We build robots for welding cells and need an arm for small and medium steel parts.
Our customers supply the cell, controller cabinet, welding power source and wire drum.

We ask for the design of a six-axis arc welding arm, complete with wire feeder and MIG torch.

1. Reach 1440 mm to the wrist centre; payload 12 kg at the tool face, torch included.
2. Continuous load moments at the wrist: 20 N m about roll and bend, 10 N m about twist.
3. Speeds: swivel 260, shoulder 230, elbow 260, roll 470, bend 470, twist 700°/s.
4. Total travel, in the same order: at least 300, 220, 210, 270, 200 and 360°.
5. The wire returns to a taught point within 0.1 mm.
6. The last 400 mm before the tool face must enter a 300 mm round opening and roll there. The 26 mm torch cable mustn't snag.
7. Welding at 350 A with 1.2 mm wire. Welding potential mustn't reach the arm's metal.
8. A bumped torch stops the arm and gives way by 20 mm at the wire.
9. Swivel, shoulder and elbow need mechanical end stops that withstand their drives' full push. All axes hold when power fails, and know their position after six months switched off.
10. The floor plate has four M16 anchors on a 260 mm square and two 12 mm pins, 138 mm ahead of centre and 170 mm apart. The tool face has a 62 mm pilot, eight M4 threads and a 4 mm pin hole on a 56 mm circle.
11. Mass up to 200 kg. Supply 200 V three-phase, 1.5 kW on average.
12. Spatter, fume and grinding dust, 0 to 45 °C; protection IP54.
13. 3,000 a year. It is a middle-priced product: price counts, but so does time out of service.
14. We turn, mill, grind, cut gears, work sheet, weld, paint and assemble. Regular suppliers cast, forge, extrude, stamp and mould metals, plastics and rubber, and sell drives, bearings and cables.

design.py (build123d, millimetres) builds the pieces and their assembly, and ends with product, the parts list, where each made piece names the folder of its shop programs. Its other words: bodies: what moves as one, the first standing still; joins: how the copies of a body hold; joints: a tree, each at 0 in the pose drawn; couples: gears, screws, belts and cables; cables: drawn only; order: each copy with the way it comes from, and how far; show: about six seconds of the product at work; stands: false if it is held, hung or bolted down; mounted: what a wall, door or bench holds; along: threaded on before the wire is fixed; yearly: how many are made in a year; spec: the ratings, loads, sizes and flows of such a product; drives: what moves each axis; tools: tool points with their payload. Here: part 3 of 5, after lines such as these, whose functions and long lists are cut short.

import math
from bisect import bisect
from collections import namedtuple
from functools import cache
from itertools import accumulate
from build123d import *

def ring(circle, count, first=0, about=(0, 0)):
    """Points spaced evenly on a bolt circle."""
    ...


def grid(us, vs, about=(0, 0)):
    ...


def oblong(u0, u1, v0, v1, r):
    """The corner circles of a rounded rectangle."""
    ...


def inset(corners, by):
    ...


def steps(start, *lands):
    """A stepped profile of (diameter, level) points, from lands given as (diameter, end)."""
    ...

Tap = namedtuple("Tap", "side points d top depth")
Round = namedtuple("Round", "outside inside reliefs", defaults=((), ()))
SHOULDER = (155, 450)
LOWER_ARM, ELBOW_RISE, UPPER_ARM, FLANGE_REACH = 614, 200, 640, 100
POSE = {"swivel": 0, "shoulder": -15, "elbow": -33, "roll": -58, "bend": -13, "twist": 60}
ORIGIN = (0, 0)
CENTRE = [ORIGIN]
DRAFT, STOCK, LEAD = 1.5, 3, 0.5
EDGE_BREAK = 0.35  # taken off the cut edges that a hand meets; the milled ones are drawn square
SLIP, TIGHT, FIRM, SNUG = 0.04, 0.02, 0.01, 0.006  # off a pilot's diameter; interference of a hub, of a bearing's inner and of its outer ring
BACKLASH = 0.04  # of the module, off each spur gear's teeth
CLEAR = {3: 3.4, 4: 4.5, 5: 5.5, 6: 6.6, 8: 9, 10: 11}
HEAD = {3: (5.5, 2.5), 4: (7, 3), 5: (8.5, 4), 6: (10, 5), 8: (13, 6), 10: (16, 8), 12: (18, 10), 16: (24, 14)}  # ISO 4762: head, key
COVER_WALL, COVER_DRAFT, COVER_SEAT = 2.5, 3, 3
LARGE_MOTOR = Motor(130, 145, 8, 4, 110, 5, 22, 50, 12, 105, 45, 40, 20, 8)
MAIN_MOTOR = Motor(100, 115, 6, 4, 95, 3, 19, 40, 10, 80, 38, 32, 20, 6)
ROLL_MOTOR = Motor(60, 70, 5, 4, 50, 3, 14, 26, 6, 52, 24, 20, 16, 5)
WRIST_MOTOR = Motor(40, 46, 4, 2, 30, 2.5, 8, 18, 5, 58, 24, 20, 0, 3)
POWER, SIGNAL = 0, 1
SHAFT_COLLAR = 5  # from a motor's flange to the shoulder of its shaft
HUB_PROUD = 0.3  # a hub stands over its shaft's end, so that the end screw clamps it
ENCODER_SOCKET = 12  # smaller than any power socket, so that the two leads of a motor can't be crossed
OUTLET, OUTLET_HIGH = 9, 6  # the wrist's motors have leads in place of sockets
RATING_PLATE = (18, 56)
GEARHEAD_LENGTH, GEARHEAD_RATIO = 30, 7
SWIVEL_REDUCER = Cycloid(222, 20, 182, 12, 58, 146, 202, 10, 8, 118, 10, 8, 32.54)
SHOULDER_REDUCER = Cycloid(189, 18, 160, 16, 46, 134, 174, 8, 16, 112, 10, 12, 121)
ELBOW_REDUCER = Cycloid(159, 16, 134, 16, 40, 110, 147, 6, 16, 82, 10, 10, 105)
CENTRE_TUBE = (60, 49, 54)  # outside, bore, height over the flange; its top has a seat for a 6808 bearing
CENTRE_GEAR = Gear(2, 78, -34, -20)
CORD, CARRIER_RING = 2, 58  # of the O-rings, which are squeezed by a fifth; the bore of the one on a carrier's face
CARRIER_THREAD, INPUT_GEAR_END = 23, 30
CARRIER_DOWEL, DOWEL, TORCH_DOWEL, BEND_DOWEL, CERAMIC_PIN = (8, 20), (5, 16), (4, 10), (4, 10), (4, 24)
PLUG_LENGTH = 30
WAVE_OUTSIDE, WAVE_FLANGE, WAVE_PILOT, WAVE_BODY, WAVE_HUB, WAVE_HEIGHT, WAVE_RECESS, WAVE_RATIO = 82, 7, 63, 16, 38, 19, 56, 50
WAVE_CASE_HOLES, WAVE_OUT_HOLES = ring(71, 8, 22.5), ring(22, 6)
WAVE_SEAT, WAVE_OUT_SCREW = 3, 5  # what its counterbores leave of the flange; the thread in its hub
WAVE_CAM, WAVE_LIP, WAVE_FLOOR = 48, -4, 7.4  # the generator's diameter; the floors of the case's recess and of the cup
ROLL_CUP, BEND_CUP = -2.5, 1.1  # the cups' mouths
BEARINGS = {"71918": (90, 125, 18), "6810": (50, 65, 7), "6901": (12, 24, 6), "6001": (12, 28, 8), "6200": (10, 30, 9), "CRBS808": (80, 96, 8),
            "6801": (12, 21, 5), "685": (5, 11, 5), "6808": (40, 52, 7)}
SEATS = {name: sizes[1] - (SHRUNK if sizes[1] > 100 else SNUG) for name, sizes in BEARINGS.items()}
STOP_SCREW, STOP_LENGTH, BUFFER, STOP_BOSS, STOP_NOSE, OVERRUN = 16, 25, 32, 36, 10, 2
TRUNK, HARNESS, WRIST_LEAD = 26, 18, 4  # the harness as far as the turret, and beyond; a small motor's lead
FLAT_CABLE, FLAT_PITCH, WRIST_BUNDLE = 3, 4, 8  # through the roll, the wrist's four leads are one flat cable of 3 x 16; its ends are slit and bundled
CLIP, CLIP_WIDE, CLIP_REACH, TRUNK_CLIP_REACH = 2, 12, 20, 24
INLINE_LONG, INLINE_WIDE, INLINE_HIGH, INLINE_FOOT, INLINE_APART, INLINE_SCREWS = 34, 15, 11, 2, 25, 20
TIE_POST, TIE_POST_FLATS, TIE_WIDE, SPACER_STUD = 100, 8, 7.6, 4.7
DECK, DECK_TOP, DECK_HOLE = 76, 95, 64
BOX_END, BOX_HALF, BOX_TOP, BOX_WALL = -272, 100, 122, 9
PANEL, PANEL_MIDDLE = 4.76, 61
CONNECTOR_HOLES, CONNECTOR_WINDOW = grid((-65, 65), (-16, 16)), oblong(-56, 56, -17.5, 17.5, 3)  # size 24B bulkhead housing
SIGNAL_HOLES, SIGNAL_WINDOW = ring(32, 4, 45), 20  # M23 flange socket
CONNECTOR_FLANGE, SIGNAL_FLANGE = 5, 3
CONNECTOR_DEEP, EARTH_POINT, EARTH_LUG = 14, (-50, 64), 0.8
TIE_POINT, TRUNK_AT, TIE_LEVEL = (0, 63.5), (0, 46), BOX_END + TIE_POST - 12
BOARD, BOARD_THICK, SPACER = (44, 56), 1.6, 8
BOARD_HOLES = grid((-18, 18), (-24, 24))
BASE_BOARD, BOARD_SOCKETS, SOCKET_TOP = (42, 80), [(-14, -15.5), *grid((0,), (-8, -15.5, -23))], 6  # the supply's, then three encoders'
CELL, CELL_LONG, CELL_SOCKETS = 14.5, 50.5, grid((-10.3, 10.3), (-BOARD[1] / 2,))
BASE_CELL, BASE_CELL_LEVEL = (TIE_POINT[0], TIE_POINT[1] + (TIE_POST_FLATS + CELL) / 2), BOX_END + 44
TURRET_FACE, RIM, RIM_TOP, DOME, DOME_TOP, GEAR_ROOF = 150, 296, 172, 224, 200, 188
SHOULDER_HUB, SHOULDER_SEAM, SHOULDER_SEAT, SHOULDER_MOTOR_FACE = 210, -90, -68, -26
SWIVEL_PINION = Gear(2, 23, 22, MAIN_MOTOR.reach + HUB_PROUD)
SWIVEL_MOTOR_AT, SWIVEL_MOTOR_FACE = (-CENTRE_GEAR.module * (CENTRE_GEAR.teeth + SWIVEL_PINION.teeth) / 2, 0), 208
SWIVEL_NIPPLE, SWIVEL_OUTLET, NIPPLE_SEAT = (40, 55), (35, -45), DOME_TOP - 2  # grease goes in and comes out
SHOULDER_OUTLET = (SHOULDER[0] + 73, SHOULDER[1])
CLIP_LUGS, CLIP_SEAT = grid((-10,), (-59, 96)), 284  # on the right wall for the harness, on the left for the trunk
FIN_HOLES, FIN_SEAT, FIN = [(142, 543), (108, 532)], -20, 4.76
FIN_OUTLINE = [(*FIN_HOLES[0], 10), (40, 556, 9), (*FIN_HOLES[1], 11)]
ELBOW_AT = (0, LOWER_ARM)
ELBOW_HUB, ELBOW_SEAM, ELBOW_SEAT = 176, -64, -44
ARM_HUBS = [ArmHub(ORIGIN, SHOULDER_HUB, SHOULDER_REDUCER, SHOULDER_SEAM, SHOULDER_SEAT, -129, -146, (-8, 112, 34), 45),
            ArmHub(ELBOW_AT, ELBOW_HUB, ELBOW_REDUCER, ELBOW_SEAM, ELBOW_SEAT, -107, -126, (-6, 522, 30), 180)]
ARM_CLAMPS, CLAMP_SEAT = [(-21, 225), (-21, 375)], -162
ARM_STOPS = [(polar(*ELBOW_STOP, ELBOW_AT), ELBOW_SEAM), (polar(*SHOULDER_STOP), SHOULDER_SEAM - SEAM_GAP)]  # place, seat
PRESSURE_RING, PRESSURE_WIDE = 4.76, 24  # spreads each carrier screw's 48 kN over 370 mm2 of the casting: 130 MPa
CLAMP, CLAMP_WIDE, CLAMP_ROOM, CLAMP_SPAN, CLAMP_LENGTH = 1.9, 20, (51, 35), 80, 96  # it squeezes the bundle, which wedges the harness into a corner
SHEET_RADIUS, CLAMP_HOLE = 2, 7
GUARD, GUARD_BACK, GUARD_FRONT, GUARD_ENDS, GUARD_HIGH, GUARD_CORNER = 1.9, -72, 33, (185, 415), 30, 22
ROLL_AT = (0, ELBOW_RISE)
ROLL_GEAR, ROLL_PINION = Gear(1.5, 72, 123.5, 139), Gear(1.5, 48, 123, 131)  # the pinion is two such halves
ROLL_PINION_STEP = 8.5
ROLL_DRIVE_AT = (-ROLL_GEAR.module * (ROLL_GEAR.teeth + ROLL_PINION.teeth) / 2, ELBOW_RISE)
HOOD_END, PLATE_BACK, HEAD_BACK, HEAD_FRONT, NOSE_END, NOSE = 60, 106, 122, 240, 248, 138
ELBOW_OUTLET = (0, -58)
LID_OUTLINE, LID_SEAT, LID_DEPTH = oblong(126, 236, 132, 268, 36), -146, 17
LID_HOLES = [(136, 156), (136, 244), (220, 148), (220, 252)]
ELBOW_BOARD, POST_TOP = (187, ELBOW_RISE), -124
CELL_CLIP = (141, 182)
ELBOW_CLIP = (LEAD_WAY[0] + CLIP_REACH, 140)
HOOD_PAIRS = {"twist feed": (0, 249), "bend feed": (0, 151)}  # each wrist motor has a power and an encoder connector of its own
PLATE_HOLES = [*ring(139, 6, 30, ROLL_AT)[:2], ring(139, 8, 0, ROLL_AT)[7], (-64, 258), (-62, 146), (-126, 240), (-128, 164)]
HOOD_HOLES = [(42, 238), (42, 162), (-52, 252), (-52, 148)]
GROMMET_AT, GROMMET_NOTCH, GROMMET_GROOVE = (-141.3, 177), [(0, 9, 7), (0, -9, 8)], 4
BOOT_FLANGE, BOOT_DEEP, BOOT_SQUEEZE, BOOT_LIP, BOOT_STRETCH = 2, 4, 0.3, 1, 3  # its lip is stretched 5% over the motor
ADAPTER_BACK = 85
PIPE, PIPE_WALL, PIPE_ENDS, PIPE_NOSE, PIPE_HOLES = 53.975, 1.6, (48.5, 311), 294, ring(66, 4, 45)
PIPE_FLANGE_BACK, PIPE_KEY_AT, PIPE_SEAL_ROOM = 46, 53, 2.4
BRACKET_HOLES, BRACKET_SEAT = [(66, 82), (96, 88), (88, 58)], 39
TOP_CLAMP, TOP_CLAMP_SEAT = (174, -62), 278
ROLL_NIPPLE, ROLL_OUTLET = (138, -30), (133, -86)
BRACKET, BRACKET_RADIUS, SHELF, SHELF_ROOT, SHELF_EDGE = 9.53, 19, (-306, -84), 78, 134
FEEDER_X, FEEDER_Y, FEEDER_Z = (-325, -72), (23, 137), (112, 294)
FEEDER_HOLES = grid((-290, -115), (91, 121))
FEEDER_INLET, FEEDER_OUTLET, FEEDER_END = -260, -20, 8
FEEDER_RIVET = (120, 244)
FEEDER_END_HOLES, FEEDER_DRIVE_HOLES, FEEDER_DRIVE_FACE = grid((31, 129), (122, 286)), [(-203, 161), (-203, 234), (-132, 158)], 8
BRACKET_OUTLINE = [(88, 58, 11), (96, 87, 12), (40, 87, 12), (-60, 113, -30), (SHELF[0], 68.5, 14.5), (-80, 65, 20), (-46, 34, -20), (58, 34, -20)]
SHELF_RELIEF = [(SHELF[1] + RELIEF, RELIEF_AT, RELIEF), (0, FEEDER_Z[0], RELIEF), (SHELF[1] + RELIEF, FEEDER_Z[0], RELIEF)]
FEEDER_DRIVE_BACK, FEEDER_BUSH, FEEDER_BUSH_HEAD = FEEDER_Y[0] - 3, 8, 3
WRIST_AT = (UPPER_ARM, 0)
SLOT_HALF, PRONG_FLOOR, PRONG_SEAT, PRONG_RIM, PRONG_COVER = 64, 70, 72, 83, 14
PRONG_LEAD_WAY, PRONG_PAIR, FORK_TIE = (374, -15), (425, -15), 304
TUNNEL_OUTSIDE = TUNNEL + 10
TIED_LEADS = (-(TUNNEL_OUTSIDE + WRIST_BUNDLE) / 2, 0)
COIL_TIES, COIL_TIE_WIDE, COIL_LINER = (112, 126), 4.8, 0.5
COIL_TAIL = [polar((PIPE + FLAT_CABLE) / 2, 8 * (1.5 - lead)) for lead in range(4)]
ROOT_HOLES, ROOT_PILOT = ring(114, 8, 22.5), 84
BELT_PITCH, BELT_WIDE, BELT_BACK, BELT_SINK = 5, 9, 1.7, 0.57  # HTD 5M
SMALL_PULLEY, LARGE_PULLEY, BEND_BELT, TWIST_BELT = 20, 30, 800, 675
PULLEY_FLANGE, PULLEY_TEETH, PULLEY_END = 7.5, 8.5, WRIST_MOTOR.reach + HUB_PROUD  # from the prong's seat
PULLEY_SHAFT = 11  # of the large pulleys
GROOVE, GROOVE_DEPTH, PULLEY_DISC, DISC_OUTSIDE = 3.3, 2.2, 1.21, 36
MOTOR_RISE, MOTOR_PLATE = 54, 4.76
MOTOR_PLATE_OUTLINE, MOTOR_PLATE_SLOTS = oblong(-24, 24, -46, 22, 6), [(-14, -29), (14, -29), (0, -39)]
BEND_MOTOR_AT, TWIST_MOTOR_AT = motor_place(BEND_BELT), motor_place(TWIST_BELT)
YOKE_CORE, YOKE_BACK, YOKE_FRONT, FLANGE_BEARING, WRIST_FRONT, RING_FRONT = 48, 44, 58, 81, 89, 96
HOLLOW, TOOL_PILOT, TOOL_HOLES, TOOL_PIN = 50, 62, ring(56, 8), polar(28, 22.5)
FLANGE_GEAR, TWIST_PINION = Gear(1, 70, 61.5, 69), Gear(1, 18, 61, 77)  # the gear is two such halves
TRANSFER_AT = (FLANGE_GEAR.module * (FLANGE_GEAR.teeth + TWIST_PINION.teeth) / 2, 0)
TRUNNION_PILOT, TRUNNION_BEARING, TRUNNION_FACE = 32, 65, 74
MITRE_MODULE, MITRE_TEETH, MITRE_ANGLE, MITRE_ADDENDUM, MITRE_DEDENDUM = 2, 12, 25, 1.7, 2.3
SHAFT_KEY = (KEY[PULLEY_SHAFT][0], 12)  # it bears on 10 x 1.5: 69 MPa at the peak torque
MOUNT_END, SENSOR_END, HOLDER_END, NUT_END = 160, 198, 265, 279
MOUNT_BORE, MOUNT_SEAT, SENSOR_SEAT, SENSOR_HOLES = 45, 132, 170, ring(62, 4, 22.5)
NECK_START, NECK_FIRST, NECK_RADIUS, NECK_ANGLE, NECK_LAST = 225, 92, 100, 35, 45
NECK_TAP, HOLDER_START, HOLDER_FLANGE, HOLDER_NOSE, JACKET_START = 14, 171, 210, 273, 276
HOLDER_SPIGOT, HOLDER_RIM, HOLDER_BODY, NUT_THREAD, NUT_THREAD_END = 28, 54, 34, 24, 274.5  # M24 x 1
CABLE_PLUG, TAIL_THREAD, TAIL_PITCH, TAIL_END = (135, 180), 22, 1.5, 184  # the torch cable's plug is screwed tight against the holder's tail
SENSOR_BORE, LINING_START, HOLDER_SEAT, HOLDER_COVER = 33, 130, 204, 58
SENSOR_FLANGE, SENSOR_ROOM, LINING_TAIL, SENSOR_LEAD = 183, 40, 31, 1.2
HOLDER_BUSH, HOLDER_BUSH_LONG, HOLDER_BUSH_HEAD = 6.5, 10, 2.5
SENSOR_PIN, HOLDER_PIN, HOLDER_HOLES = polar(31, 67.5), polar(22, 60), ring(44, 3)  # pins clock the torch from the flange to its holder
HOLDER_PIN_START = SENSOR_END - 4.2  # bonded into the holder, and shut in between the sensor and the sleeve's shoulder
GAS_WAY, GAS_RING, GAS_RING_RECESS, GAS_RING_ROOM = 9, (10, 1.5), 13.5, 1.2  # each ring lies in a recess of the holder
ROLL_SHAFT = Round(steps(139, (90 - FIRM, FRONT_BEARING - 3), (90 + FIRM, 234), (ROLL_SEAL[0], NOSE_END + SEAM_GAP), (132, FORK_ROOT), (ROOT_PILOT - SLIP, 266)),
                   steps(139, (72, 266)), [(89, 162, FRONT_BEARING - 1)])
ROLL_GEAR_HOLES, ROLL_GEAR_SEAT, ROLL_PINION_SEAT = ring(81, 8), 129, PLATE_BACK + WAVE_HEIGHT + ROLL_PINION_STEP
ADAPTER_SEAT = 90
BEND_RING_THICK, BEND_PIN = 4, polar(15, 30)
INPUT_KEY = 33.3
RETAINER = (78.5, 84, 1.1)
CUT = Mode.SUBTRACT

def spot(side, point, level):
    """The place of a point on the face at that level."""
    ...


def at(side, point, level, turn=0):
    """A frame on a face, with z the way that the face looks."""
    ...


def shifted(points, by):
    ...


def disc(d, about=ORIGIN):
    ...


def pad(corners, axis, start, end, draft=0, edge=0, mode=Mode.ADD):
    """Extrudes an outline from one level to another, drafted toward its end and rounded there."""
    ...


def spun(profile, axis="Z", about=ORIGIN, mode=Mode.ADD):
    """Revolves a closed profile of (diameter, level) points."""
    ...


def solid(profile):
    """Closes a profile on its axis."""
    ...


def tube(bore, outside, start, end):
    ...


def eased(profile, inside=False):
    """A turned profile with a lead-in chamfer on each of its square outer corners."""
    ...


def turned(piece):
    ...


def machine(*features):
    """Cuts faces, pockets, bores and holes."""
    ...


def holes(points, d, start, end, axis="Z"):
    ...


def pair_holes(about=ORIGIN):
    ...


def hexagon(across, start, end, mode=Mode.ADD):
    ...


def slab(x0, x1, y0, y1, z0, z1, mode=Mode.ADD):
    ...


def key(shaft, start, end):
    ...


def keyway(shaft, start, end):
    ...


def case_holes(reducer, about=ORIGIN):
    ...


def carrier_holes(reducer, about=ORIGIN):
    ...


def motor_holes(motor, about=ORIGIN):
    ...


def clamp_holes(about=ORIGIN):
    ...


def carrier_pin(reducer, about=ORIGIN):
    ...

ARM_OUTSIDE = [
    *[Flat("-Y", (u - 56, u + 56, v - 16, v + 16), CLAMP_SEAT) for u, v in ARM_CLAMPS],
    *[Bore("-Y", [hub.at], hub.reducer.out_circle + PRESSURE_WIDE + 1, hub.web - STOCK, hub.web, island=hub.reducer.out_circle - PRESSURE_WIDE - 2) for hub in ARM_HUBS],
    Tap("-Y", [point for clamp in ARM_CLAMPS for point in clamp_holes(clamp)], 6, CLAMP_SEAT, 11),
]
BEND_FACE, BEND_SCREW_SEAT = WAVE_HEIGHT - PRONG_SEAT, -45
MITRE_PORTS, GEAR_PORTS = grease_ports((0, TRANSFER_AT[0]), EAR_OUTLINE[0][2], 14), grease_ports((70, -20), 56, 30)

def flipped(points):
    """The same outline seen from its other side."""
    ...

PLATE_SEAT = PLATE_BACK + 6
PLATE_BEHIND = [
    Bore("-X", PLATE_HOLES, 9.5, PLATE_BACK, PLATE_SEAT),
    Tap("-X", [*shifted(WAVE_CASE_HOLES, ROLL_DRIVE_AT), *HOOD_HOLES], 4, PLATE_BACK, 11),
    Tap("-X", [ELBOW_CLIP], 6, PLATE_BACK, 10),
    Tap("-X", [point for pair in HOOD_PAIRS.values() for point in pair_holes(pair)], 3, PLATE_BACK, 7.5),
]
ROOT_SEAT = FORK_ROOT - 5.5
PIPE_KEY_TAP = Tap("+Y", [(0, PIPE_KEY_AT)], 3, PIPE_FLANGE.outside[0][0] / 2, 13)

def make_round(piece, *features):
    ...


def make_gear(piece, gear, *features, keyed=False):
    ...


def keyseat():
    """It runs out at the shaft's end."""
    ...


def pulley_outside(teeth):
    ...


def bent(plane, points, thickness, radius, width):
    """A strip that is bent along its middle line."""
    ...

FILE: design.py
FIN_EYE = (8, [FIN_OUTLINE[1][:2]])


def make_cable_fin():
    with BuildPart() as fin:
        pad(FIN_OUTLINE, "Z", 0, FIN)
        holes(FIN_HOLES, CLEAR[6], 0, FIN)
        holes(FIN_EYE[1], FIN_EYE[0], 0, FIN)
    return fin.part


MOTOR_PLATE_CUTS = [
    disc(WRIST_MOTOR.pilot + 0.3),
    *[disc(CLEAR[4], point) for point in flipped(motor_holes(WRIST_MOTOR))],
    *[[(u - 2.5, v, CLEAR[4] / 2), (u + 2.5, v, CLEAR[4] / 2)] for u, v in MOTOR_PLATE_SLOTS],
]
MOTOR_PLATE_TAPS = [Tap("+Z", motor_holes(WRIST_MOTOR), 4, MOTOR_PLATE, 7)]


def make_motor_plate():
    """Slides on its slots to tension a wrist belt"""
    with BuildPart() as plate:
        pad(MOTOR_PLATE_OUTLINE, "Z", 0, MOTOR_PLATE)
        for cut in MOTOR_PLATE_CUTS:
            pad(cut, "Z", 0, MOTOR_PLATE, mode=CUT)
        machine(*MOTOR_PLATE_TAPS)
    return plate.part


def make_pulley_disc():
    """Keeps a belt on its motor's pulley"""
    with BuildPart() as flange:
        pad(disc(DISC_OUTSIDE), "Z", 0, PULLEY_DISC)
        holes(CENTRE, CLEAR[3], 0, PULLEY_DISC)
    return flange.part


def make_cable_guard():
    with BuildPart() as guard:
        middle = GUARD_FRONT - GUARD / 2
        bent(Plane.XZ.offset(-GUARD_ENDS[1]), [(GUARD_BACK, GUARD / 2), (middle, GUARD / 2), (middle, GUARD_HIGH)], GUARD, SHEET_RADIUS, GUARD_ENDS[1] - GUARD_ENDS[0])
        fillet(guard.edges().filter_by(Axis.X).group_by(Axis.Z)[-1], GUARD_CORNER)
        fillet(guard.edges().filter_by(Axis.Z).group_by(Axis.X)[0], GUARD_CORNER)
        for clamp in ARM_CLAMPS:
            holes(clamp_holes(clamp), CLEAR[6], 0, GUARD)
    return guard.part


def make_cable_clamp():
    leg, foot, top = (CLAMP_ROOM[0] + CLAMP) / 2, CLAMP / 2, CLAMP_ROOM[1] + CLAMP / 2
    with BuildPart() as clamp:
        line = [(-CLAMP_LENGTH / 2, foot), (-leg, foot), (-leg, top), (leg, top), (leg, foot), (CLAMP_LENGTH / 2, foot)]
        bent(Plane.XZ.offset(-CLAMP_WIDE / 2), line, CLAMP, SHEET_RADIUS, CLAMP_WIDE)
        holes(clamp_holes(), CLAMP_HOLE, 0, CLAMP)
    return clamp.part


def make_feeder_bracket():
    """An upright plate on the elbow's web, with a shelf folded out under the feeder"""
    middle, shelf = BRACKET_SEAT + BRACKET / 2, FEEDER_Z[0] - BRACKET / 2
    with BuildPart() as bracket:
        pad(BRACKET_OUTLINE, "Y", BRACKET_SEAT, BRACKET_SEAT + BRACKET)
        pad(SHELF_RELIEF, "Y", BRACKET_SEAT, BRACKET_SEAT + BRACKET, mode=CUT)
        bent(Plane.YZ.offset(SHELF[0]), [(middle, SHELF_ROOT), (middle, shelf), (SHELF_EDGE, shelf)], BRACKET, BRACKET_RADIUS, SHELF[1] - SHELF[0])
        broad = bracket.faces().sort_by(SortBy.AREA)[-6:]  # plate, bend and shelf, inside and out
        chamfer([edge for edge in bracket.edges() if sum(edge in face.edges() for face in broad) == 1], EDGE_BREAK)
        holes(BRACKET_HOLES, CLEAR[8], BRACKET_SEAT, BRACKET_SEAT + BRACKET, "Y")
        holes(FEEDER_HOLES, CLAMP_HOLE, FEEDER_Z[0] - BRACKET, FEEDER_Z[0])
    return bracket.part


def make_encoder_board():
    """Makes 5 V for three encoders and takes the plug of their back-up cell"""
    with BuildPart() as board:
        with BuildSketch():
            Rectangle(*BOARD)
            with Locations(*BOARD_HOLES):
                Circle(1.6, mode=CUT)
        extrude(amount=BOARD_THICK)
    return board.part


# ================================================================ bought: servo motors, flange on z = 0, shaft toward +z
def socket_levels(motor):
    """Of the power and brake socket, and of the encoder's."""
    return -motor.stator - motor.brake / 2, -motor.stator - motor.brake - motor.encoder / 2


def socket_seat(motor):
    return motor.frame / 2 + motor.socket / 8


def socket_sizes(motor):
    return motor.socket, ENCODER_SOCKET


def motor_socket(motor, which):
    seat, level, size = socket_seat(motor), socket_levels(motor)[which], socket_sizes(motor)[which]
    if motor.socket:
        spun(solid(steps(0.3 * motor.frame, (1.35 * size, seat), (size, seat + size / 2))), "X", (0, level))
    else:
        pad(oblong(-OUTLET / 2, OUTLET / 2, level - OUTLET / 2, level + OUTLET / 2, 2), "X", 0.3 * motor.frame, seat + OUTLET_HIGH)


def motor_frame(motor, start, end, less=0, mode=Mode.ADD):
    """The square frame, with its corners cut away for the flange's screws."""
    across = motor.circle - HEAD[motor.screw][0] - 3 - less
    with BuildSketch(Plane.XY.offset(start), mode=Mode.PRIVATE) as frame:
        Rectangle(motor.frame - less, motor.frame - less)
        Rectangle(across, across, rotation=45, mode=Mode.INTERSECT)
    extrude(frame.sketch, end - start, mode=mode)


def make_stator(motor):
    size = motor.frame
    with BuildPart() as stator:
        motor_frame(motor, -motor.stator, -motor.flange)
        if size >= 100:
            with PolarLocations(size / 2, 4):
                with Locations(*[(0, k * size / 9, -(motor.stator + motor.flange) / 2) for k in (-1, 0, 1)]):
                    Box(6, size / 25, 0.7 * motor.stator, mode=CUT)
            rivets = ring(RATING_PLATE[1] - 8, 2, 90, (0.14 * size, -motor.stator / 2))
            pad(shifted(oblong(-RATING_PLATE[0] / 2, RATING_PLATE[0] / 2, -4, RATING_PLATE[1] - 4, 2), rivets[1]), "X", 4 - size / 2, -size / 2 - 0.8)
            for point in rivets:
                pad(disc(4.5, point), "X", -size / 2, -size / 2 - 2.2, 0, 1)
        pad(oblong(-size / 2, size / 2, -size / 2, size / 2, size / 7), "Z", -motor.flange, 0)
        spun(solid(eased(steps(0, (motor.pilot - SLIP, motor.spigot)))))
        spun(solid(steps(-motor.stator, (motor.shaft + 4.1, 6 - motor.stator), (size / 2 + 1, -motor.flange - 4), (motor.shaft + 4.1, motor.spigot))), mode=CUT)
        holes(motor_holes(motor), CLEAR[motor.screw], -motor.flange, 0)
    return stator.part


def make_rotor(motor):
    tail, journal = -motor.stator - motor.brake - 4, motor.shaft + 4
    with BuildPart() as rotor:
        spun(solid(eased(steps(tail, (journal, 6.1 - motor.stator), (motor.frame / 2, -motor.flange - 4.1), (journal, SHAFT_COLLAR), (motor.shaft - SLIP / 2, motor.reach)))))
        key(motor.shaft, motor.reach * 0.45, motor.reach - 2)
        if motor.end_screw:
            holes(CENTRE, motor.end_screw, motor.reach - 3 * motor.end_screw, motor.reach)
    return rotor.part


def make_brake(motor):
    with BuildPart() as brake:
        motor_frame(motor, -motor.stator - motor.brake, -motor.stator)
        chamfer(brake.faces().filter_by(Axis.Z).edges(), motor.frame / 60)
        if motor.frame >= 100:
            with PolarLocations(motor.frame / 2, 3, 90, 270):
                with Locations(*[(0, k * motor.frame / 14, -motor.stator - 12) for k in range(-3, 4)]):
                    Box(8, motor.frame / 25, 16, mode=CUT)  # ribs
        motor_socket(motor, POWER)
        holes(CENTRE, motor.shaft + 4.2, -motor.stator - motor.brake, -motor.stator)
    return brake.part


def make_encoder(motor):
    front = -motor.stator - motor.brake
    with BuildPart() as encoder:
        pad(disc(0.6 * motor.frame + 10), "Z", front, front - motor.encoder, 2, motor.frame / 20)
        if motor.frame >= 100:
            pad(oblong(-20, 20, -0.3 * motor.frame - 8, 0, 3), "Z", front - motor.encoder / 3, front - motor.encoder - 5, 0, 1.5)  # its terminal box
        motor_socket(motor, SIGNAL)
        holes(CENTRE, motor.shaft + 4.2, front - 5, front)
    return encoder.part


def make_plug(size):
    """A keyed round plug with its coupling nut."""
    with BuildPart() as plug:
        spun(solid(eased(steps(0, (1.35 * size, 0.7 * size), (size, PLUG_LENGTH)))))
        holes(CENTRE, size, 0, size / 2 + 0.6)
    return plug.part


def make_inline_socket():
    """The harness's half of an in-line connector, with its foot and the latch's catch."""
    half = INLINE_WIDE / 2
    with BuildPart() as socket:
        slab(-INLINE_LONG / 2, 7, -half, half, 0, INLINE_HIGH)
        slab(-3, 7, 1 - half, half - 1, 1, INLINE_HIGH - 1, CUT)
        slab(4, 6, -1.5, 1.5, INLINE_HIGH, INLINE_HIGH + 1.2)
        foot = (-INLINE_SCREWS / 2, -INLINE_APART / 2)
        pad([(*foot, 4), (foot[0], -half, 4)], "Z", 0, INLINE_FOOT)
        holes([foot], CLEAR[3], 0, INLINE_FOOT)
    return socket.part


def make_inline_plug():
    half = INLINE_WIDE / 2 - 1.05
    with BuildPart() as plug:
        slab(-3, INLINE_LONG / 2, -half, half, 1.05, INLINE_HIGH - 1.05)
        slab(2, 15, -2, 2, INLINE_HIGH + 1.3, INLINE_HIGH + 2.5)
        slab(9, 11, -2, 2, INLINE_HIGH - 2, INLINE_HIGH + 2)
        slab(2, 3.95, -2, 2, INLINE_HIGH + 0.4, INLINE_HIGH + 2)
    return plug.part


# ================================================================ bought: reducers
def make_cycloid_case(reducer):
    middle = -reducer.spigot / 2
    with BuildPart() as case:
        outside = steps(-reducer.spigot, (reducer.pilot - 3 * SLIP, 0), (reducer.outside, reducer.flange), (reducer.pilot, reducer.height - 5))
        turned(Round(outside, steps(-reducer.spigot, (reducer.carrier + 0.1, 2), (reducer.carrier - 14, 14), (reducer.carrier + 0.1, reducer.height - 5)),
                     [(reducer.pilot - 1.6 * CORD, middle - 0.7 * CORD, middle + 0.7 * CORD)]))
        holes(case_holes(reducer), CLEAR[reducer.case_screw], 0, reducer.flange)
    return case.part


def make_cycloid_carrier(reducer):
    back = 2 - reducer.spigot
    with BuildPart() as carrier:
        spun(solid(eased(steps(back, (reducer.carrier - SLIP, 1.95), (reducer.carrier - 14.2, 14.05), (reducer.carrier - SLIP, reducer.height)))))
        if reducer is SWIVEL_REDUCER:
            outside, bore, top = CENTRE_TUBE
            holes(CENTRE, 77, back, 10.1)
            spun(solid(eased(steps(-top, (outside, CENTRE_GEAR.start - 2), (outside + 5, CENTRE_GEAR.start - 0.1), (outside, 12)))))
            holes(CENTRE, bore, -top, reducer.height)
            holes(CENTRE, SEATS["6808"], -top, BEARINGS["6808"][2] - top)
        else:
            spun(solid(steps(back, (38.2, 14.1), (24.2, reducer.height))), mode=CUT)
            holes([carrier_pin(reducer)], CARRIER_DOWEL[0], reducer.height - 12, reducer.height)
        holes(carrier_holes(reducer), reducer.out_screw, reducer.height - CARRIER_THREAD, reducer.height)
    return carrier.part


def make_centre_gear():
    blank = Round(steps(CENTRE_GEAR.start, (160, CENTRE_GEAR.end), (76.8, 10)), steps(CENTRE_GEAR.start, (CENTRE_TUBE[0] + 0.1, 10)))
    return make_gear(blank, CENTRE_GEAR)


def make_input_gear(motor, seat):
    """The reducer's own input gear, keyed and bolted to a motor whose flange lies that far from the reducer's."""
    end = seat + INPUT_GEAR_END
    with BuildPart() as gear:
        turned(Round(steps(SHAFT_COLLAR, (38, seat + 14), (18, seat + 24), (24, end)), steps(SHAFT_COLLAR, (motor.shaft, motor.reach + 1), (CLEAR[motor.end_screw], end))))
        keyway(motor.shaft, SHAFT_COLLAR, motor.reach)
    return gear.part


def make_wave_case(throat, mouth):
    """Its back wall is bored to the throat, as far as the cup's mouth."""
    with BuildPart() as case:
        turned(Round(steps(-WAVE_FLANGE, (WAVE_OUTSIDE, 0), (WAVE_PILOT - SLIP, WAVE_BODY)), steps(-WAVE_FLANGE, (WAVE_RECESS, WAVE_LIP), (throat, mouth - 0.1), (50, 8.9), (WAVE_HUB + 0.1, WAVE_BODY))))
        holes(WAVE_CASE_HOLES, CLEAR[4], -WAVE_FLANGE, 0)
        holes(WAVE_CASE_HOLES, 7.5, -WAVE_FLANGE, -WAVE_SEAT)
    return case.part


def make_flexspline(mouth, *pins):
    with BuildPart() as cup:
        turned(Round(steps(mouth, (49.6, 8.8), (WAVE_HUB - SLIP, WAVE_HEIGHT)), steps(mouth, (WAVE_CAM + 0.2, WAVE_FLOOR), (11, WAVE_FLOOR + 5), (9, 13))))
        holes(WAVE_OUT_HOLES, WAVE_OUT_SCREW, WAVE_HEIGHT - 9.5, WAVE_HEIGHT)
        if pins:
            holes(flipped(pins), BEND_DOWEL[0] + 0.01, WAVE_HEIGHT - 6, WAVE_HEIGHT)
    return cup.part


def make_roll_wave_generator():
    """It stands clear of its motor's flange, and the end screw clamps it to the shaft's shoulder."""
    cam, end = PLATE_BACK - ADAPTER_BACK + ROLL_CUP, ROLL_MOTOR.reach + HUB_PROUD
    with BuildPart() as generator:
        turned(Round(steps(SHAFT_COLLAR, (24, cam), (WAVE_CAM, cam + 6.5), (24, end)), steps(SHAFT_COLLAR, (ROLL_MOTOR.shaft, end))))
        keyway(ROLL_MOTOR.shaft, SHAFT_COLLAR, end)
    return generator.part


def make_bend_wave_generator():
    end = HUB_PROUD - PULLEY_END
    with BuildPart() as generator:
        turned(Round(steps(end, (PULLEY_SHAFT - FIRM, -SHAFT_COLLAR), (15, WAVE_LIP), (12, WAVE_LIP + 5), (15, BEND_CUP + 0.2), (WAVE_CAM, 6.8), (6.5, WAVE_FLOOR), (5, WAVE_FLOOR + 5))))
        key(PULLEY_SHAFT, end + 1, -SHAFT_COLLAR - 1)
        holes(CENTRE, 4, end, end + 10)
    return generator.part


def make_gearhead_case():
    half = WRIST_MOTOR.frame / 2
    with BuildPart() as case:
        pad(oblong(-half, half, -half, half, 4), "Z", -GEARHEAD_LENGTH, 0)
        pad(disc(WRIST_MOTOR.pilot - SLIP), "Z", 0, WRIST_MOTOR.spigot)
        spun(solid(steps(-GEARHEAD_LENGTH, (WRIST_MOTOR.pilot, -27), (18, -20.1), (33.2, -5.9), (15.1, WRIST_MOTOR.spigot))), mode=CUT)
        holes(motor_holes(WRIST_MOTOR), 4, -GEARHEAD_LENGTH, 0)
    return case.part


def make_gearhead_carrier():
    """Clamped to its collar with 3 kN, the pulley takes the rated 2.4 N m by friction; the key takes the rest of the peak at 22 MPa."""
    end = WRIST_MOTOR.reach
    with BuildPart() as carrier:
        turned(Round(steps(-20, (33, -6), (15, SHAFT_COLLAR), (8 - SLIP / 2, end)), steps(-20, (14.2, -9.9))))
        key(8, SHAFT_COLLAR + 1, end - 1)
        holes(CENTRE, 3, end - 9, end)
    return carrier.part


def make_gearhead_sun():
    with BuildPart() as sun:
        turned(Round(steps(SHAFT_COLLAR, (14, 20)), steps(SHAFT_COLLAR, (8, 20))))
        keyway(8, SHAFT_COLLAR, 20)
    return sun.part


# ================================================================ bought: bearings, seals, belts and small parts
def make_bearing(name):
    """The inner and the outer ring."""
    bore, outside, wide = BEARINGS[name]
    race = bore + 0.32 * (outside - bore)
    track = race + 0.25 * (outside - bore)
    inner = Round(steps(0, (race, 0.3 * wide), (track, 0.7 * wide), (race, wide)), steps(0, (bore, wide)))
    outer = Round(steps(0, (outside, wide)), steps(0, (race + 0.1, 0.3 * wide - 0.02), (track + 0.04, 0.7 * wide + 0.02), (race + 0.1, wide)))
    return make_round(inner), make_round(outer)


def make_lip_seal(shaft, outside, wide):
    """As fitted: the oversize of its rim and the preload of its lip are left out"""
    wall = min(2, (outside - shaft) / 8)
    with BuildPart() as seal:
        spun([(outside, 0), (outside, wide), (shaft + wall, wide), (shaft, wide / 3), (shaft, wide / 5), (shaft + 2 * wall, wide / 5),
              (shaft + 3 * wall, wide - wall), (outside - 2 * wall, wide - wall), (outside - 2 * wall, 0)])
    return seal.part


def make_o_ring(reducer):
    with BuildPart() as cord:
        with Locations((0, 0, -reducer.spigot / 2)):
            Torus(reducer.pilot / 2 - 0.3 * CORD, CORD / 2)
    return cord.part


def make_cord_ring(bore, cord, seat=None):
    """An O-ring; a quad ring lies in the middle of its seat, and is drawn round"""
    with BuildPart() as seal:
        Torus((bore + (seat or bore + 2 * cord)) / 4, cord / 2)
    return seal.part


def make_plain_ring(bore, outside, thick):
    with BuildPart() as washer:
        spun(tube(bore, outside, 0, thick))
    return washer.part


def make_sealing_cap():
    """As fitted, without the oversize of its rubber rim"""
    return make_round(Round(steps(0, (TRUNNION_PILOT, 4)), steps(0, (TRUNNION_PILOT - 4, 2))))


def make_belt(motor_at):
    """Its teeth are left off"""
    wheels = [(*motor_at, pulley_outside(SMALL_PULLEY) / 2), (*WRIST_AT, pulley_outside(LARGE_PULLEY) / 2)]
    with BuildPart() as belt:
        pad(inset(wheels, -BELT_BACK), "Z", -BELT_WIDE / 2, BELT_WIDE / 2)
        pad(wheels, "Z", -BELT_WIDE / 2, BELT_WIDE / 2, mode=CUT)
    return belt.part


@cache
def make_screw(kind, d, length):
    head, socket = HEAD[d]
    with BuildPart() as screw:
        shank = [(0.8 * d, -length), (d, 0.12 * d - length), (d, 0)]
        if kind == "ISO4027":
            shank[:2] = [(d / 4, -length), (d, 3 * d / 8 - length)]
        if kind in ("ISO4026", "ISO4027"):
            top, socket, crown = 0, d / 2, []
        elif kind == "ISO4762":
            top, crown = d, [(head, 0), (head, 0.9 * d), (0.9 * head, d)]
        else:
            washer = 0.25 * d if kind == "SEMS" else 0
            top, socket = washer + 0.55 * d, 0.65 * d
            crown = [*(steps(0, (4.2 * d, washer)) if washer else []), (1.9 * d, washer), (1.72 * d, washer + 0.22 * d), (0.9 * d, top)]
        spun(solid([*shank, *crown]))
        hexagon(socket, top - 0.4 * d, top, CUT)
    return screw.part


def make_key():
    width, length = SHAFT_KEY
    with BuildPart() as feather:
        pad(keyseat().corners, "X", keyseat().floor, keyseat().floor + width)
        split(bisect_by=Plane.XY.offset(INPUT_KEY + length), keep=Keep.BOTTOM)
    return feather.part


def make_dowel(d, length):
    return make_round(Round([(d - 1, 0), (d, 0.5), (d, length - 0.5), (d - 1, length)]))


def make_retaining_ring():
    groove, outside, thick = RETAINER
    with BuildPart() as retainer:
        spun(tube(groove, outside, FLANGE_BEARING - thick + 0.05, FLANGE_BEARING))
        slab(0, outside, -3, 3, 0, FLANGE_REACH, CUT)
    return retainer.part


def make_spacer(d, flats, length):
    with BuildPart() as spacer:
        hexagon(flats, 0, length)
        pad(disc(d), "Z", 0, -SPACER_STUD)
        holes(CENTRE, d, length - 7, length)
    return spacer.part


def make_tie(held):
    """A cable tie round two circles, with its head on the second."""
    *middle, r = held[1]
    with BuildPart() as tie:
        pad(inset(held, -1.5), "Z", -TIE_WIDE / 2, TIE_WIDE / 2)
        pad(shifted(oblong(0, r + 7, -5, 5, 1), middle), "Z", -6, 6)
        pad(held, "Z", -6, 6, mode=CUT)
    return tie.part


def make_cable_tie():
    """Drawn tight round the harness and the panel's post, it keeps pull and twist from the connectors"""
    return make_tie([(*TIE_POINT, TIE_POST_FLATS / math.sqrt(3)), (*TRUNK_AT, TRUNK / 2)])


def make_cell_tie():
    return make_tie([(*TIE_POINT, TIE_POST_FLATS / math.sqrt(3)), (*BASE_CELL, CELL / 2)])


def make_cell():
    """Its leads leave its top."""
    return make_round(Round(steps(-CELL_LONG / 2, (CELL, CELL_LONG / 2))))


def make_lead_tie():
    """Drawn tight round the wrist's leads and the fork's tunnel, it holds the turning end of their coil"""
    return make_tie([(*TIED_LEADS, WRIST_BUNDLE / 2), (*ORIGIN, TUNNEL_OUTSIDE / 2)])


def make_coil_tie():
    """Two of them hold the coil's standing end flat on the guide pipe"""
    held = [(*ORIGIN, PIPE / 2), *[(*point, FLAT_CABLE / 2) for point in reversed(COIL_TAIL)]]
    with BuildPart() as tie:
        pad(inset(held, -1.2), "Z", -COIL_TIE_WIDE / 2, COIL_TIE_WIDE / 2)
        pad(oblong(-PIPE / 2 - 4.5, 0, -4, 4, 1), "Z", -4, 4)
        pad(held, "Z", -4, 4, mode=CUT)
    return tie.part


def make_coil_liner():
    (bore, start), (_, end) = ROLL_SHAFT.inside
    with BuildPart() as liner:
        spun(tube(bore - 2 * COIL_LINER, bore - SLIP, start + LEAD, end - LEAD))
    return liner.part


def make_harness_clip(held, reach, squeeze=0.4):
    middle, ends = (reach, held / 2 + CLIP), (-CLIP_WIDE / 2, CLIP_WIDE / 2)
    with BuildPart() as clip:
        pad(disc(held + 2 * CLIP, middle), "Y", *ends)
        slab(-7, reach, *ends, 0, CLIP)
        holes([middle], held - squeeze, *ends, "Y")
        holes(CENTRE, CLEAR[6], 0, CLIP)
    return clip.part


def make_earth_lug():
    with BuildPart() as lug:
        pad([(0, 0, 4), (-13, 0, 2.5)], "Z", 0, EARTH_LUG)
        pad(disc(4.6, (0, 2.6)), "X", -17, -9)
        holes(CENTRE, 4.3, 0, EARTH_LUG)
    return lug.part


def make_lock_washer():
    return make_round(Round(steps(0, (8, EARTH_LUG)), steps(0, (4.3, EARTH_LUG))))


def make_grommet():
    """Its foot lies on z = 0, with the hood's rim."""
    half = GROMMET_GROOVE / 2
    with BuildPart() as grommet:
        pad(inset(GROMMET_NOTCH, -2), "Y", half, half + 2)
        mirror(about=Plane.XZ)
        pad(inset(GROMMET_NOTCH, -BOOT_SQUEEZE), "Y", -half, half)
        split(bisect_by=Plane.XY)
        holes([GROMMET_NOTCH[0][:2]], 8, -half - 2, half + 2, "Y")
    return grommet.part


def make_tube_plug():
    """Shuts the top of the swivel's centre tube round the trunk. It sits in a sealed bearing and turns with the trunk, so it neither grips nor rubs"""
    bore, _, wide = BEARINGS["6808"]
    return make_round(Round(steps(-wide, (bore + 0.4, 0), (bore + 3.5, 3)), steps(-wide, (TRUNK - 0.4, 3))))


def make_buffer():
    return make_round(Round(steps(0, (BUFFER, STOP_SCREW)), steps(0, (HEAD[STOP_SCREW][0] - 0.4, STOP_SCREW))))


def make_nipple():
    with BuildPart() as nipple:
        hexagon(7, 0, 3)
        spun(solid([(6, -5.5), (6, 3), (4.6, 6), (6.5, 8), (4.5, 10)]))
    return nipple.part


def make_connector():
    """With its two locking levers, three modules of three 40 A pins and three of eight 16 A pins."""
    with BuildPart() as connector:
        pad(oblong(-70, 70, -21.5, 21.5, 5), "Z", 0, CONNECTOR_FLANGE)
        pad([(44, 16, 6), (55, 36, 4)], "Y", -28.5, 28.5)
        slab(30, 62, -25, 25, CONNECTOR_FLANGE + 1, 33, CUT)
        pad(disc(7, (44, 16)), "Y", -26, 26)
        mirror(about=Plane.YZ)
        pad(oblong(-60, 60, -20, 20, 5), "Z", CONNECTOR_FLANGE, 29)
        pad(CONNECTOR_WINDOW, "Z", 16, 29, mode=CUT)
        pad(inset(CONNECTOR_WINDOW, 1.5), "Z", 0, -CONNECTOR_DEEP)
        with Locations((-22, 0, 21)):
            with GridLocations(14.7, 9, 3, 3):
                Cylinder(2, 10)
        with Locations((22, 0, 21)):
            with GridLocations(7.35, 7, 6, 4):
                Cylinder(1.25, 10)
        holes(CONNECTOR_HOLES, CLEAR[4], 0, CONNECTOR_FLANGE)
    return connector.part


def make_signal_connector():
    with BuildPart() as connector:
        pad(oblong(-15, 15, -15, 15, 3), "Z", 0, SIGNAL_FLANGE)
        spun(solid(eased(steps(-CONNECTOR_DEEP, (SIGNAL_WINDOW - 0.4, 1), (23, 22)))))
        holes(CENTRE, 19, 10, 22)
        with Locations((0, 0, 14)):
            with PolarLocations(6, 12):
                Cylinder(0.5, 8)
        holes(SIGNAL_HOLES, CLEAR[3], 0, SIGNAL_FLANGE)
    return connector.part


def make_shock_sensor():
    """Its case and its tilting flange are drawn as one"""
    with BuildPart() as sensor:
        back = steps(MOUNT_END - 3, (MOUNT_BORE - SLIP, MOUNT_END), (84, 163), (81, 164), (84, 167), (80, 170), (86, 175), (82, 176.5), (86, 180))
        turned(Round([*back, (62, 195), (62, SENSOR_END)], steps(MOUNT_END - 3, (SENSOR_ROOM, SENSOR_FLANGE), (SENSOR_BORE, SENSOR_END))))
        holes(SENSOR_HOLES, CLEAR[4], MOUNT_END, SENSOR_SEAT)
        holes(SENSOR_HOLES, 8, SENSOR_SEAT, SENSOR_END)
        holes(HOLDER_HOLES, 4, SENSOR_END - 13, SENSOR_END)
        holes([SENSOR_PIN], TORCH_DOWEL[0], MOUNT_END, MOUNT_END + 6)
        holes([HOLDER_PIN], CERAMIC_PIN[0], HOLDER_PIN_START - 0.1, SENSOR_END)
    return sensor.part


def make_holder_bush():
    return make_round(Round(steps(-HOLDER_BUSH_LONG, (HOLDER_BUSH, 0), (9, HOLDER_BUSH_HEAD)), steps(-HOLDER_BUSH_LONG, (4.2, HOLDER_BUSH_HEAD))))


def make_cable_plug():
    """The torch cable's end, with a hexagon for the spanner"""
    start, end = CABLE_PLUG
    with BuildPart() as plug:
        spun(solid(eased(steps(start, (26, start + 16), (20, HOLDER_START - 6), (HOLDER_SPIGOT - 1, end)))))
        hexagon(22, start + 18, HOLDER_START - 6)
        spun(solid(steps(start, (GAS_WAY, HOLDER_START), (TAIL_THREAD, end))), mode=CUT)
    return plug.part


# ================================================================ bought: wire feeder
def make_feeder_case():
    with BuildPart() as case:
        shape = oblong(*FEEDER_Y, *FEEDER_Z, 6)
        pad(shape, "X", FEEDER_X[0] + FEEDER_END, FEEDER_X[1] - FEEDER_END)
        pad(oblong(FEEDER_Y[0] + 3, FEEDER_Y[1] - 3, FEEDER_Z[0] + 16, FEEDER_Z[1] - 3, 3), "X", *FEEDER_X, mode=CUT)
        slab(*FEEDER_X, FEEDER_Y[1] - 1, FEEDER_Y[1], 160, 162, CUT)  # the door's seam
        pad(disc(76, (-170, ELBOW_RISE)), "Y", FEEDER_Y[0] + 2, FEEDER_Y[1] - 12, 0, 5)  # its motor
        for point in grid((-100, -295), (36, 118)):
            pad(disc(8, point), "Z", FEEDER_Z[1], FEEDER_Z[1] + 2.5, 0, 1.5)
        for point in FEEDER_END_HOLES:
            pad(disc(12, point), "X", FEEDER_X[0] + FEEDER_END, FEEDER_X[1] - FEEDER_END)
        holes(FEEDER_END_HOLES, 4, *FEEDER_X, "X")
        for point in FEEDER_DRIVE_HOLES:
            pad(disc(12, point), "Y", FEEDER_Y[0], FEEDER_Y[0] + 10)
        holes(FEEDER_DRIVE_HOLES, 5, FEEDER_Y[0], FEEDER_Y[0] + 10, "Y")
        holes(FEEDER_HOLES, 6, FEEDER_Z[0], FEEDER_Z[0] + 14)
    return case.part


def make_feeder_end():
    with BuildPart() as end:
        pad(oblong(*FEEDER_Y, *FEEDER_Z, 6), "X", 0, FEEDER_END)
        chamfer(end.faces().filter_by(Axis.X).edges(), 1.5)
        holes(FEEDER_END_HOLES, CLEAR[4], 0, FEEDER_END, "X")
        for face in (-2, FEEDER_END + 2):
            pad(disc(8, FEEDER_RIVET), "X", FEEDER_END / 2, face, 0, 1.5)
    return end.part


def make_feeder_insulator():
    with BuildPart() as plate:
        pad(oblong(-221, -66, 144, 288, 8), "Y", FEEDER_DRIVE_BACK, FEEDER_Y[0])
        holes(FEEDER_DRIVE_HOLES, FEEDER_BUSH, FEEDER_DRIVE_BACK, FEEDER_Y[0], "Y")
    return plate.part


def make_feeder_bush():
    start = FEEDER_DRIVE_FACE - FEEDER_Y[0] + 0.5
    return make_round(Round(steps(start, (FEEDER_BUSH - 0.1, 0), (14, FEEDER_BUSH_HEAD)), steps(start, (5.3, FEEDER_BUSH_HEAD))))

def make_feeder_drive():
    """Two pairs of rolls with their pressure knobs, between the wire's inlet and the torch cable's socket."""
    with BuildPart() as drive:
        pad(oblong(-215, -52, 150, 245, 12), "Y", FEEDER_DRIVE_BACK, FEEDER_DRIVE_FACE, 0, 2)
        holes(FEEDER_DRIVE_HOLES, FEEDER_BUSH, FEEDER_DRIVE_FACE, FEEDER_DRIVE_BACK, "Y")
        for x in (-105, -160):
            for z in (-19, 19):
                pad(disc(37, (x, ELBOW_RISE + z)), "Y", 9, -12, 0, 2)
            spun(solid(eased(steps(232, (9, 250), (24, 286)))), about=(x + 22, 7))
        spun(solid(eased(steps(-82, (38, -44), (32, FEEDER_OUTLET)))), "X", ROLL_AT)
        spun(solid(eased(steps(ELBOW_RISE, (9, 246), (30, 262)))), about=(-58, 0))
        spun(solid(eased(steps(FEEDER_INLET, (16, -215), (26, -184)))), "X", ROLL_AT)
        holes([ROLL_AT], 3, FEEDER_INLET, FEEDER_OUTLET, "X")
    return drive.part


# ================================================================ places
BASE = Rot(0, 0, -90)
TURRET = BASE * Rot(0, 0, POSE["swivel"])
ARM = TURRET * Pos(spot("Y", SHOULDER, 0)) * Rot(0, POSE["shoulder"], 0)
ELBOW = ARM * Pos(0, 0, LOWER_ARM) * Rot(0, -POSE["elbow"], 0)
FORK = ELBOW * Pos(0, 0, ELBOW_RISE) * Rot(POSE["roll"], 0, 0)
WRIST = FORK * Pos(UPPER_ARM, 0, 0) * Rot(0, -POSE["bend"], 0)
TOOL = WRIST * Rot(POSE["twist"], 0, 0)


def meshed(turn, toward, gear, pinion):
    """The turn of a pinion that lies in that direction from a gear with that turn."""
    return toward + 180 + 180 / pinion.teeth - (turn - toward) * gear.teeth / pinion.teeth


def halves_of(gear, step):
    """A split gear. Its halves are turned against opposite flanks of their mate, at the mesh's tightest place, and are clamped so by their screws.
    Run-out leaves 0.02 of play: 1.3 minutes of arc on the roll, 2 on the twist"""
    return [Pos(0, 0, level) * Rot(0, 0, hand * math.degrees(2 * BACKLASH / gear.teeth)) for level, hand in ((0, -1), (step, 1))]


ALONG = at("+X", ORIGIN, 0)
SWIVEL_SEAT, TUBE_TOP = at("-Z", ORIGIN, TURRET_FACE), TURRET_FACE + CENTRE_TUBE[2]
SWIVEL_DRIVE = TURRET * at("-Z", SWIVEL_MOTOR_AT, SWIVEL_MOTOR_FACE, 90)
SWIVEL_SHAFT = SWIVEL_DRIVE * Rot(0, 0, meshed(0, 180, CENTRE_GEAR, SWIVEL_PINION) - 90)
SHOULDER_CASE = TURRET * at("-Y", SHOULDER, SHOULDER_SEAT)
SHOULDER_DRIVE = TURRET * at("-Y", SHOULDER, SHOULDER_MOTOR_FACE, 180)
ELBOW_CASE = ELBOW * at("-Y", ORIGIN, ELBOW_SEAT)
ELBOW_DRIVE = ELBOW * at("-Y", ORIGIN, 0, 180)
ROLL_AXIS, ROLL_SIDE = ELBOW * at("+X", ROLL_AT, 0), ELBOW * at("+X", ROLL_DRIVE_AT, 0)
ROLL_OUTPUT = ROLL_SIDE * Rot(0, 0, meshed(POSE["roll"], 180, ROLL_GEAR, ROLL_PINION))
ROLL_DRIVE = ELBOW * at("+X", ROLL_DRIVE_AT, ADAPTER_BACK, 180)
BEND_DRIVE, BEND_CASE = FORK * at("-Y", BEND_MOTOR_AT, -PRONG_SEAT), FORK * at("-Y", WRIST_AT, -PRONG_SEAT)
BEND_UNIT = BEND_CASE * Rot(180, 0, 0)
GEARHEAD = FORK * at("+Y", TWIST_MOTOR_AT, PRONG_SEAT)
TWIST_DRIVE = GEARHEAD * Pos(0, 0, -GEARHEAD_LENGTH) * Rot(0, 0, 180)
TRANSFER_TURN = meshed(POSE["twist"], 0, FLANGE_GEAR, TWIST_PINION)
TRANSFER = WRIST * at("+X", TRANSFER_AT, 0, TRANSFER_TURN)
LEFT_EAR = WRIST * at("+Y", ORIGIN, 0)
MITRE = LEFT_EAR * Pos(0, 0, TRANSFER_AT[0]) * Rot(0, 0, 180 / MITRE_TEETH - TRANSFER_TURN)
MITRE_PULLEY = MITRE * Pos(0, 0, PRONG_SEAT - TRANSFER_AT[0])
BELT_PLANE = PRONG_SEAT + (PULLEY_TEETH + PULLEY_END) / 2
TORCH = TOOL * ALONG
NECK_END = Pos(0, -NECK_RADIUS, NECK_START + NECK_FIRST) * Rot(NECK_ANGLE, 0, 0) * Pos(0, NECK_RADIUS, NECK_LAST)
PANEL_FACE = BOX_END - PANEL
BOARDS = {"base": BASE * at("+X", BASE_BOARD, BOX_END + SPACER, -90), "elbow housing": ELBOW * at("+Y", ELBOW_BOARD, POST_TOP - BOARD_THICK)}
CELL_SEAT = ELBOW * at("+Y", CELL_CLIP, LID_SEAT - CLIP)
CELLS = {"base": BASE * at("-X", BASE_CELL, BASE_CELL_LEVEL, 90), "elbow housing": CELL_SEAT * at("-Y", (CLIP_REACH, CELL / 2 + CLIP), 0, 180)}
PAIRS = {**{name: ("elbow housing", ELBOW * at("-X", point, PLATE_BACK)) for name, point in HOOD_PAIRS.items()},
         "bend": ("fork", FORK * at("-Y", PRONG_PAIR, -PRONG_FLOOR)), "twist": ("fork", FORK * at("+Y", PRONG_PAIR, PRONG_FLOOR))}
INLINES = [frame * Rot(0, 0, turn) * Pos(0, INLINE_APART / 2) for _, frame in PAIRS.values() for turn in (0, 180)]
PLUGGED = [(SWIVEL_DRIVE, MAIN_MOTOR), (SHOULDER_DRIVE, LARGE_MOTOR), (ELBOW_DRIVE, MAIN_MOTOR), (ROLL_DRIVE, ROLL_MOTOR)]
GREASE_TAPS = [*MITRE_PORTS[::2], *GEAR_PORTS[::2]]
TORCH_PINS = [(TOOL_PIN, FLANGE_REACH), (SENSOR_PIN, MOUNT_END)]


def up(level):
    return Pos(0, 0, level)


def sockets(drive, motor):
    return [drive * at("+X", (0, level), socket_seat(motor)) for level in socket_levels(motor)]


# Each set of screws: its body, standard, thread and length; the frame, side, points and level of the face under the heads.
# All go in with thread locker, the outlet screws and grease plugs with sealant; those of the reducers, the split gears and the stops are class 12.9.
Screws = namedtuple("Screws", "body kind d length frame side points level")
CAP, BUTTON, SEMS, CONE_POINT = "ISO4762", "ISO7380", "SEMS", "ISO4027"
SCREWS = {
    "Swivel case screw": Screws("turret", CAP, 10, 35, TURRET, "-Z", case_holes(SWIVEL_REDUCER), TURRET_FACE - SWIVEL_REDUCER.flange),
    "Swivel carrier screw": Screws("base", CAP, 10, 35, BASE, "-Z", carrier_holes(SWIVEL_REDUCER), DECK),
    "Swivel pinion screw": Screws("swivel rotor", SEMS, 6, 12, SWIVEL_SHAFT, "+Z", CENTRE, SWIVEL_PINION.end),
    "Swivel motor screw": Screws("turret", CAP, 6, 20, SWIVEL_DRIVE, "-Z", motor_holes(MAIN_MOTOR), -MAIN_MOTOR.flange),
    "Swivel outlet screw": Screws("turret", CAP, 6, 8, TURRET, "+Z", [SWIVEL_OUTLET], NIPPLE_SEAT),
    "Turret clip screw": Screws("turret", CAP, 6, 10, TURRET, "+Z", CLIP_LUGS, CLIP_SEAT + CLIP),
    "Shoulder outlet screw": Screws("turret", CAP, 6, 8, TURRET, "+Y", [SHOULDER_OUTLET], SHOULDER_MOTOR_FACE),
    "Shoulder case screw": Screws("turret", CAP, 8, 35, SHOULDER_CASE, "+Z", case_holes(SHOULDER_REDUCER), SHOULDER_REDUCER.flange),
    "Shoulder motor screw": Screws("turret", CAP, 8, 25, SHOULDER_DRIVE, "-Z", motor_holes(LARGE_MOTOR), -LARGE_MOTOR.flange),
    "Shoulder gear screw": Screws("shoulder rotor", CAP, 8, 40, SHOULDER_DRIVE, "+Z", CENTRE, SHOULDER_MOTOR_FACE - SHOULDER_SEAT + INPUT_GEAR_END),
    "Shoulder stop screw": Screws("lower arm", CAP, STOP_SCREW, STOP_LENGTH, ARM, "+Y", ARM_STOPS[1][:1], ARM_STOPS[1][1]),
    "Shoulder carrier screw": Screws("lower arm", CAP, 10, 40, ARM, "-Y", carrier_holes(SHOULDER_REDUCER), ARM_HUBS[0].web - PRESSURE_RING),
    "Fin screw": Screws("turret", CAP, 6, 12, TURRET, "+Y", FIN_HOLES, FIN_SEAT + FIN),
    "Arm clamp screw": Screws("lower arm", CAP, 6, 12, ARM, "-Y", ARM_OUTSIDE[-1].points, CLAMP_SEAT - GUARD - CLAMP),
    "Elbow case screw": Screws("elbow housing", CAP, 6, 30, ELBOW_CASE, "+Z", case_holes(ELBOW_REDUCER), ELBOW_REDUCER.flange),
    "Elbow motor screw": Screws("elbow housing", CAP, 6, 20, ELBOW_DRIVE, "-Z", motor_holes(MAIN_MOTOR), -MAIN_MOTOR.flange),
    "Elbow gear screw": Screws("elbow rotor", CAP, 6, 45, ELBOW_DRIVE, "+Z", CENTRE, INPUT_GEAR_END - ELBOW_SEAT),
    "Elbow stop screw": Screws("lower arm", CAP, STOP_SCREW, STOP_LENGTH, ARM, "+Y", ARM_STOPS[0][:1], ARM_STOPS[0][1]),
    "Elbow carrier screw": Screws("lower arm", CAP, 10, 45, ARM, "-Y", carrier_holes(ELBOW_REDUCER, ELBOW_AT), ARM_HUBS[1].web - PRESSURE_RING),
    "Elbow outlet screw": Screws("elbow housing", CAP, 6, 8, ELBOW, "+Y", [ELBOW_OUTLET], 0),
    "Elbow clip screw": Screws("elbow housing", CAP, 6, 10, ELBOW, "-X", [ELBOW_CLIP], PLATE_BACK - CLIP),
    "Hood connector screw": Screws("elbow housing", CAP, 3, 8, ELBOW, "-X", PLATE_BEHIND[-1].points, PLATE_BACK - INLINE_FOOT),
    "Fork screw": Screws("fork", CAP, 6, 16, FORK, "-X", ROOT_HOLES, ROOT_SEAT),
    "Roll gear screw": Screws("fork", CAP, 4, 20, FORK, "-X", ROLL_GEAR_HOLES, ROLL_GEAR_SEAT),
    "Roll case screw": Screws("elbow housing", CAP, 4, 25, ROLL_SIDE, "-Z", WAVE_CASE_HOLES, ADAPTER_SEAT),
    "Roll pinion screw": Screws("roll pinion", CAP, WAVE_OUT_SCREW, 25, ROLL_OUTPUT, "+Z", WAVE_OUT_HOLES, ROLL_PINION_SEAT + ROLL_PINION_STEP),
    "Roll motor screw": Screws("elbow housing", CAP, 5, 14, ROLL_DRIVE, "-Z", motor_holes(ROLL_MOTOR), -ROLL_MOTOR.flange),
    "Roll generator screw": Screws("roll rotor", SEMS, 5, 12, ROLL_DRIVE, "+Z", CENTRE, ROLL_MOTOR.reach + HUB_PROUD),
    "Roll outlet screw": Screws("elbow housing", CAP, 6, 8, ELBOW, "+Z", [ROLL_OUTLET], TOP_CLAMP_SEAT),
    "Drive plate screw": Screws("elbow housing", CAP, 5, 20, ELBOW, "-X", PLATE_HOLES, PLATE_SEAT),
    "Hood screw": Screws("elbow housing", CAP, 4, 12, ELBOW, "-X", HOOD_HOLES, PLATE_BACK - COVER_SEAT),
    "Pipe screw": Screws("elbow housing", CAP, 4, 20, ROLL_AXIS, "-Z", PIPE_HOLES, PIPE_FLANGE_BACK),
    "Pipe key screw": Screws("elbow housing", CAP, 3, 12, ROLL_AXIS, "+Y", PIPE_KEY_TAP.points, PIPE_KEY_TAP.top),
    "Elbow board screw": Screws("elbow housing", CAP, 3, 8, ELBOW, "-Y", shifted(BOARD_HOLES, ELBOW_BOARD), POST_TOP - BOARD_THICK),
    "Cell clip screw": Screws("elbow housing", CAP, 6, 10, ELBOW, "-Y", [CELL_CLIP], LID_SEAT - CLIP),
    "Lid screw": Screws("elbow housing", CAP, 4, 12, ELBOW, "-Y", LID_HOLES, LID_SEAT - COVER_SEAT),
    "Top clamp screw": Screws("elbow housing", CAP, 6, 12, ELBOW, "+Z", clamp_holes(TOP_CLAMP), TOP_CLAMP_SEAT + CLAMP),
    "Bracket screw": Screws("elbow housing", CAP, 8, 25, ELBOW, "+Y", BRACKET_HOLES, BRACKET_SEAT + BRACKET),
    "Feeder screw": Screws("elbow housing", CAP, 6, 20, ELBOW, "-Z", FEEDER_HOLES, FEEDER_Z[0] - BRACKET),
    "Feeder back screw": Screws("elbow housing", BUTTON, 4, 16, ELBOW, "-X", FEEDER_END_HOLES, FEEDER_X[0]),
    "Feeder front screw": Screws("elbow housing", BUTTON, 4, 16, ELBOW, "+X", FEEDER_END_HOLES, FEEDER_X[1]),
    "Feeder drive screw": Screws("elbow housing", CAP, 5, 25, ELBOW, "-Y", FEEDER_DRIVE_HOLES, FEEDER_DRIVE_FACE - FEEDER_BUSH_HEAD),
    "Bend case screw": Screws("fork", CAP, 4, 10, BEND_CASE, "+Z", WAVE_CASE_HOLES, WAVE_SEAT),
    "Bend output screw": Screws("wrist", CAP, WAVE_OUT_SCREW, 20, WRIST, "+Y", WAVE_OUT_HOLES, BEND_SCREW_SEAT + BEND_RING_THICK),
    "Bend motor screw": Screws("fork", CAP, 4, 10, BEND_DRIVE, "-Z", motor_holes(WRIST_MOTOR), -WRIST_MOTOR.flange),
    "Bend plate screw": Screws("fork", BUTTON, 4, 12, FORK, "-Y", shifted(MOTOR_PLATE_SLOTS, BEND_MOTOR_AT), -PRONG_SEAT - MOTOR_PLATE),
    "Bend motor pulley screw": Screws("bend rotor", SEMS, 3, 8, BEND_DRIVE, "+Z", CENTRE, PULLEY_END + PULLEY_DISC),
    "Bend pulley screw": Screws("bend input", SEMS, 4, 8, BEND_CASE, "+Z", CENTRE, PULLEY_END),
    "Bend connector screw": Screws("fork", CAP, 3, 8, FORK, "-Y", pair_holes(PRONG_PAIR), -PRONG_FLOOR - INLINE_FOOT),
    "Twist motor screw": Screws("fork", CAP, 4, 12, TWIST_DRIVE, "-Z", motor_holes(WRIST_MOTOR), -WRIST_MOTOR.flange),
    "Gearhead screw": Screws("fork", BUTTON, 4, 12, GEARHEAD, "+Z", motor_holes(WRIST_MOTOR), MOTOR_PLATE),
    "Twist plate screw": Screws("fork", BUTTON, 4, 12, FORK, "+Y", shifted(MOTOR_PLATE_SLOTS, TWIST_MOTOR_AT), PRONG_SEAT + MOTOR_PLATE),
    "Twist motor pulley screw": Screws("twist gearhead", SEMS, 3, 8, GEARHEAD, "+Z", CENTRE, PULLEY_END + PULLEY_DISC),
    "Twist pulley screw": Screws("twist input", SEMS, 4, 8, MITRE_PULLEY, "+Z", CENTRE, PULLEY_END),
    "Twist connector screw": Screws("fork", CAP, 3, 8, FORK, "+Y", pair_holes(PRONG_PAIR), PRONG_FLOOR + INLINE_FOOT),
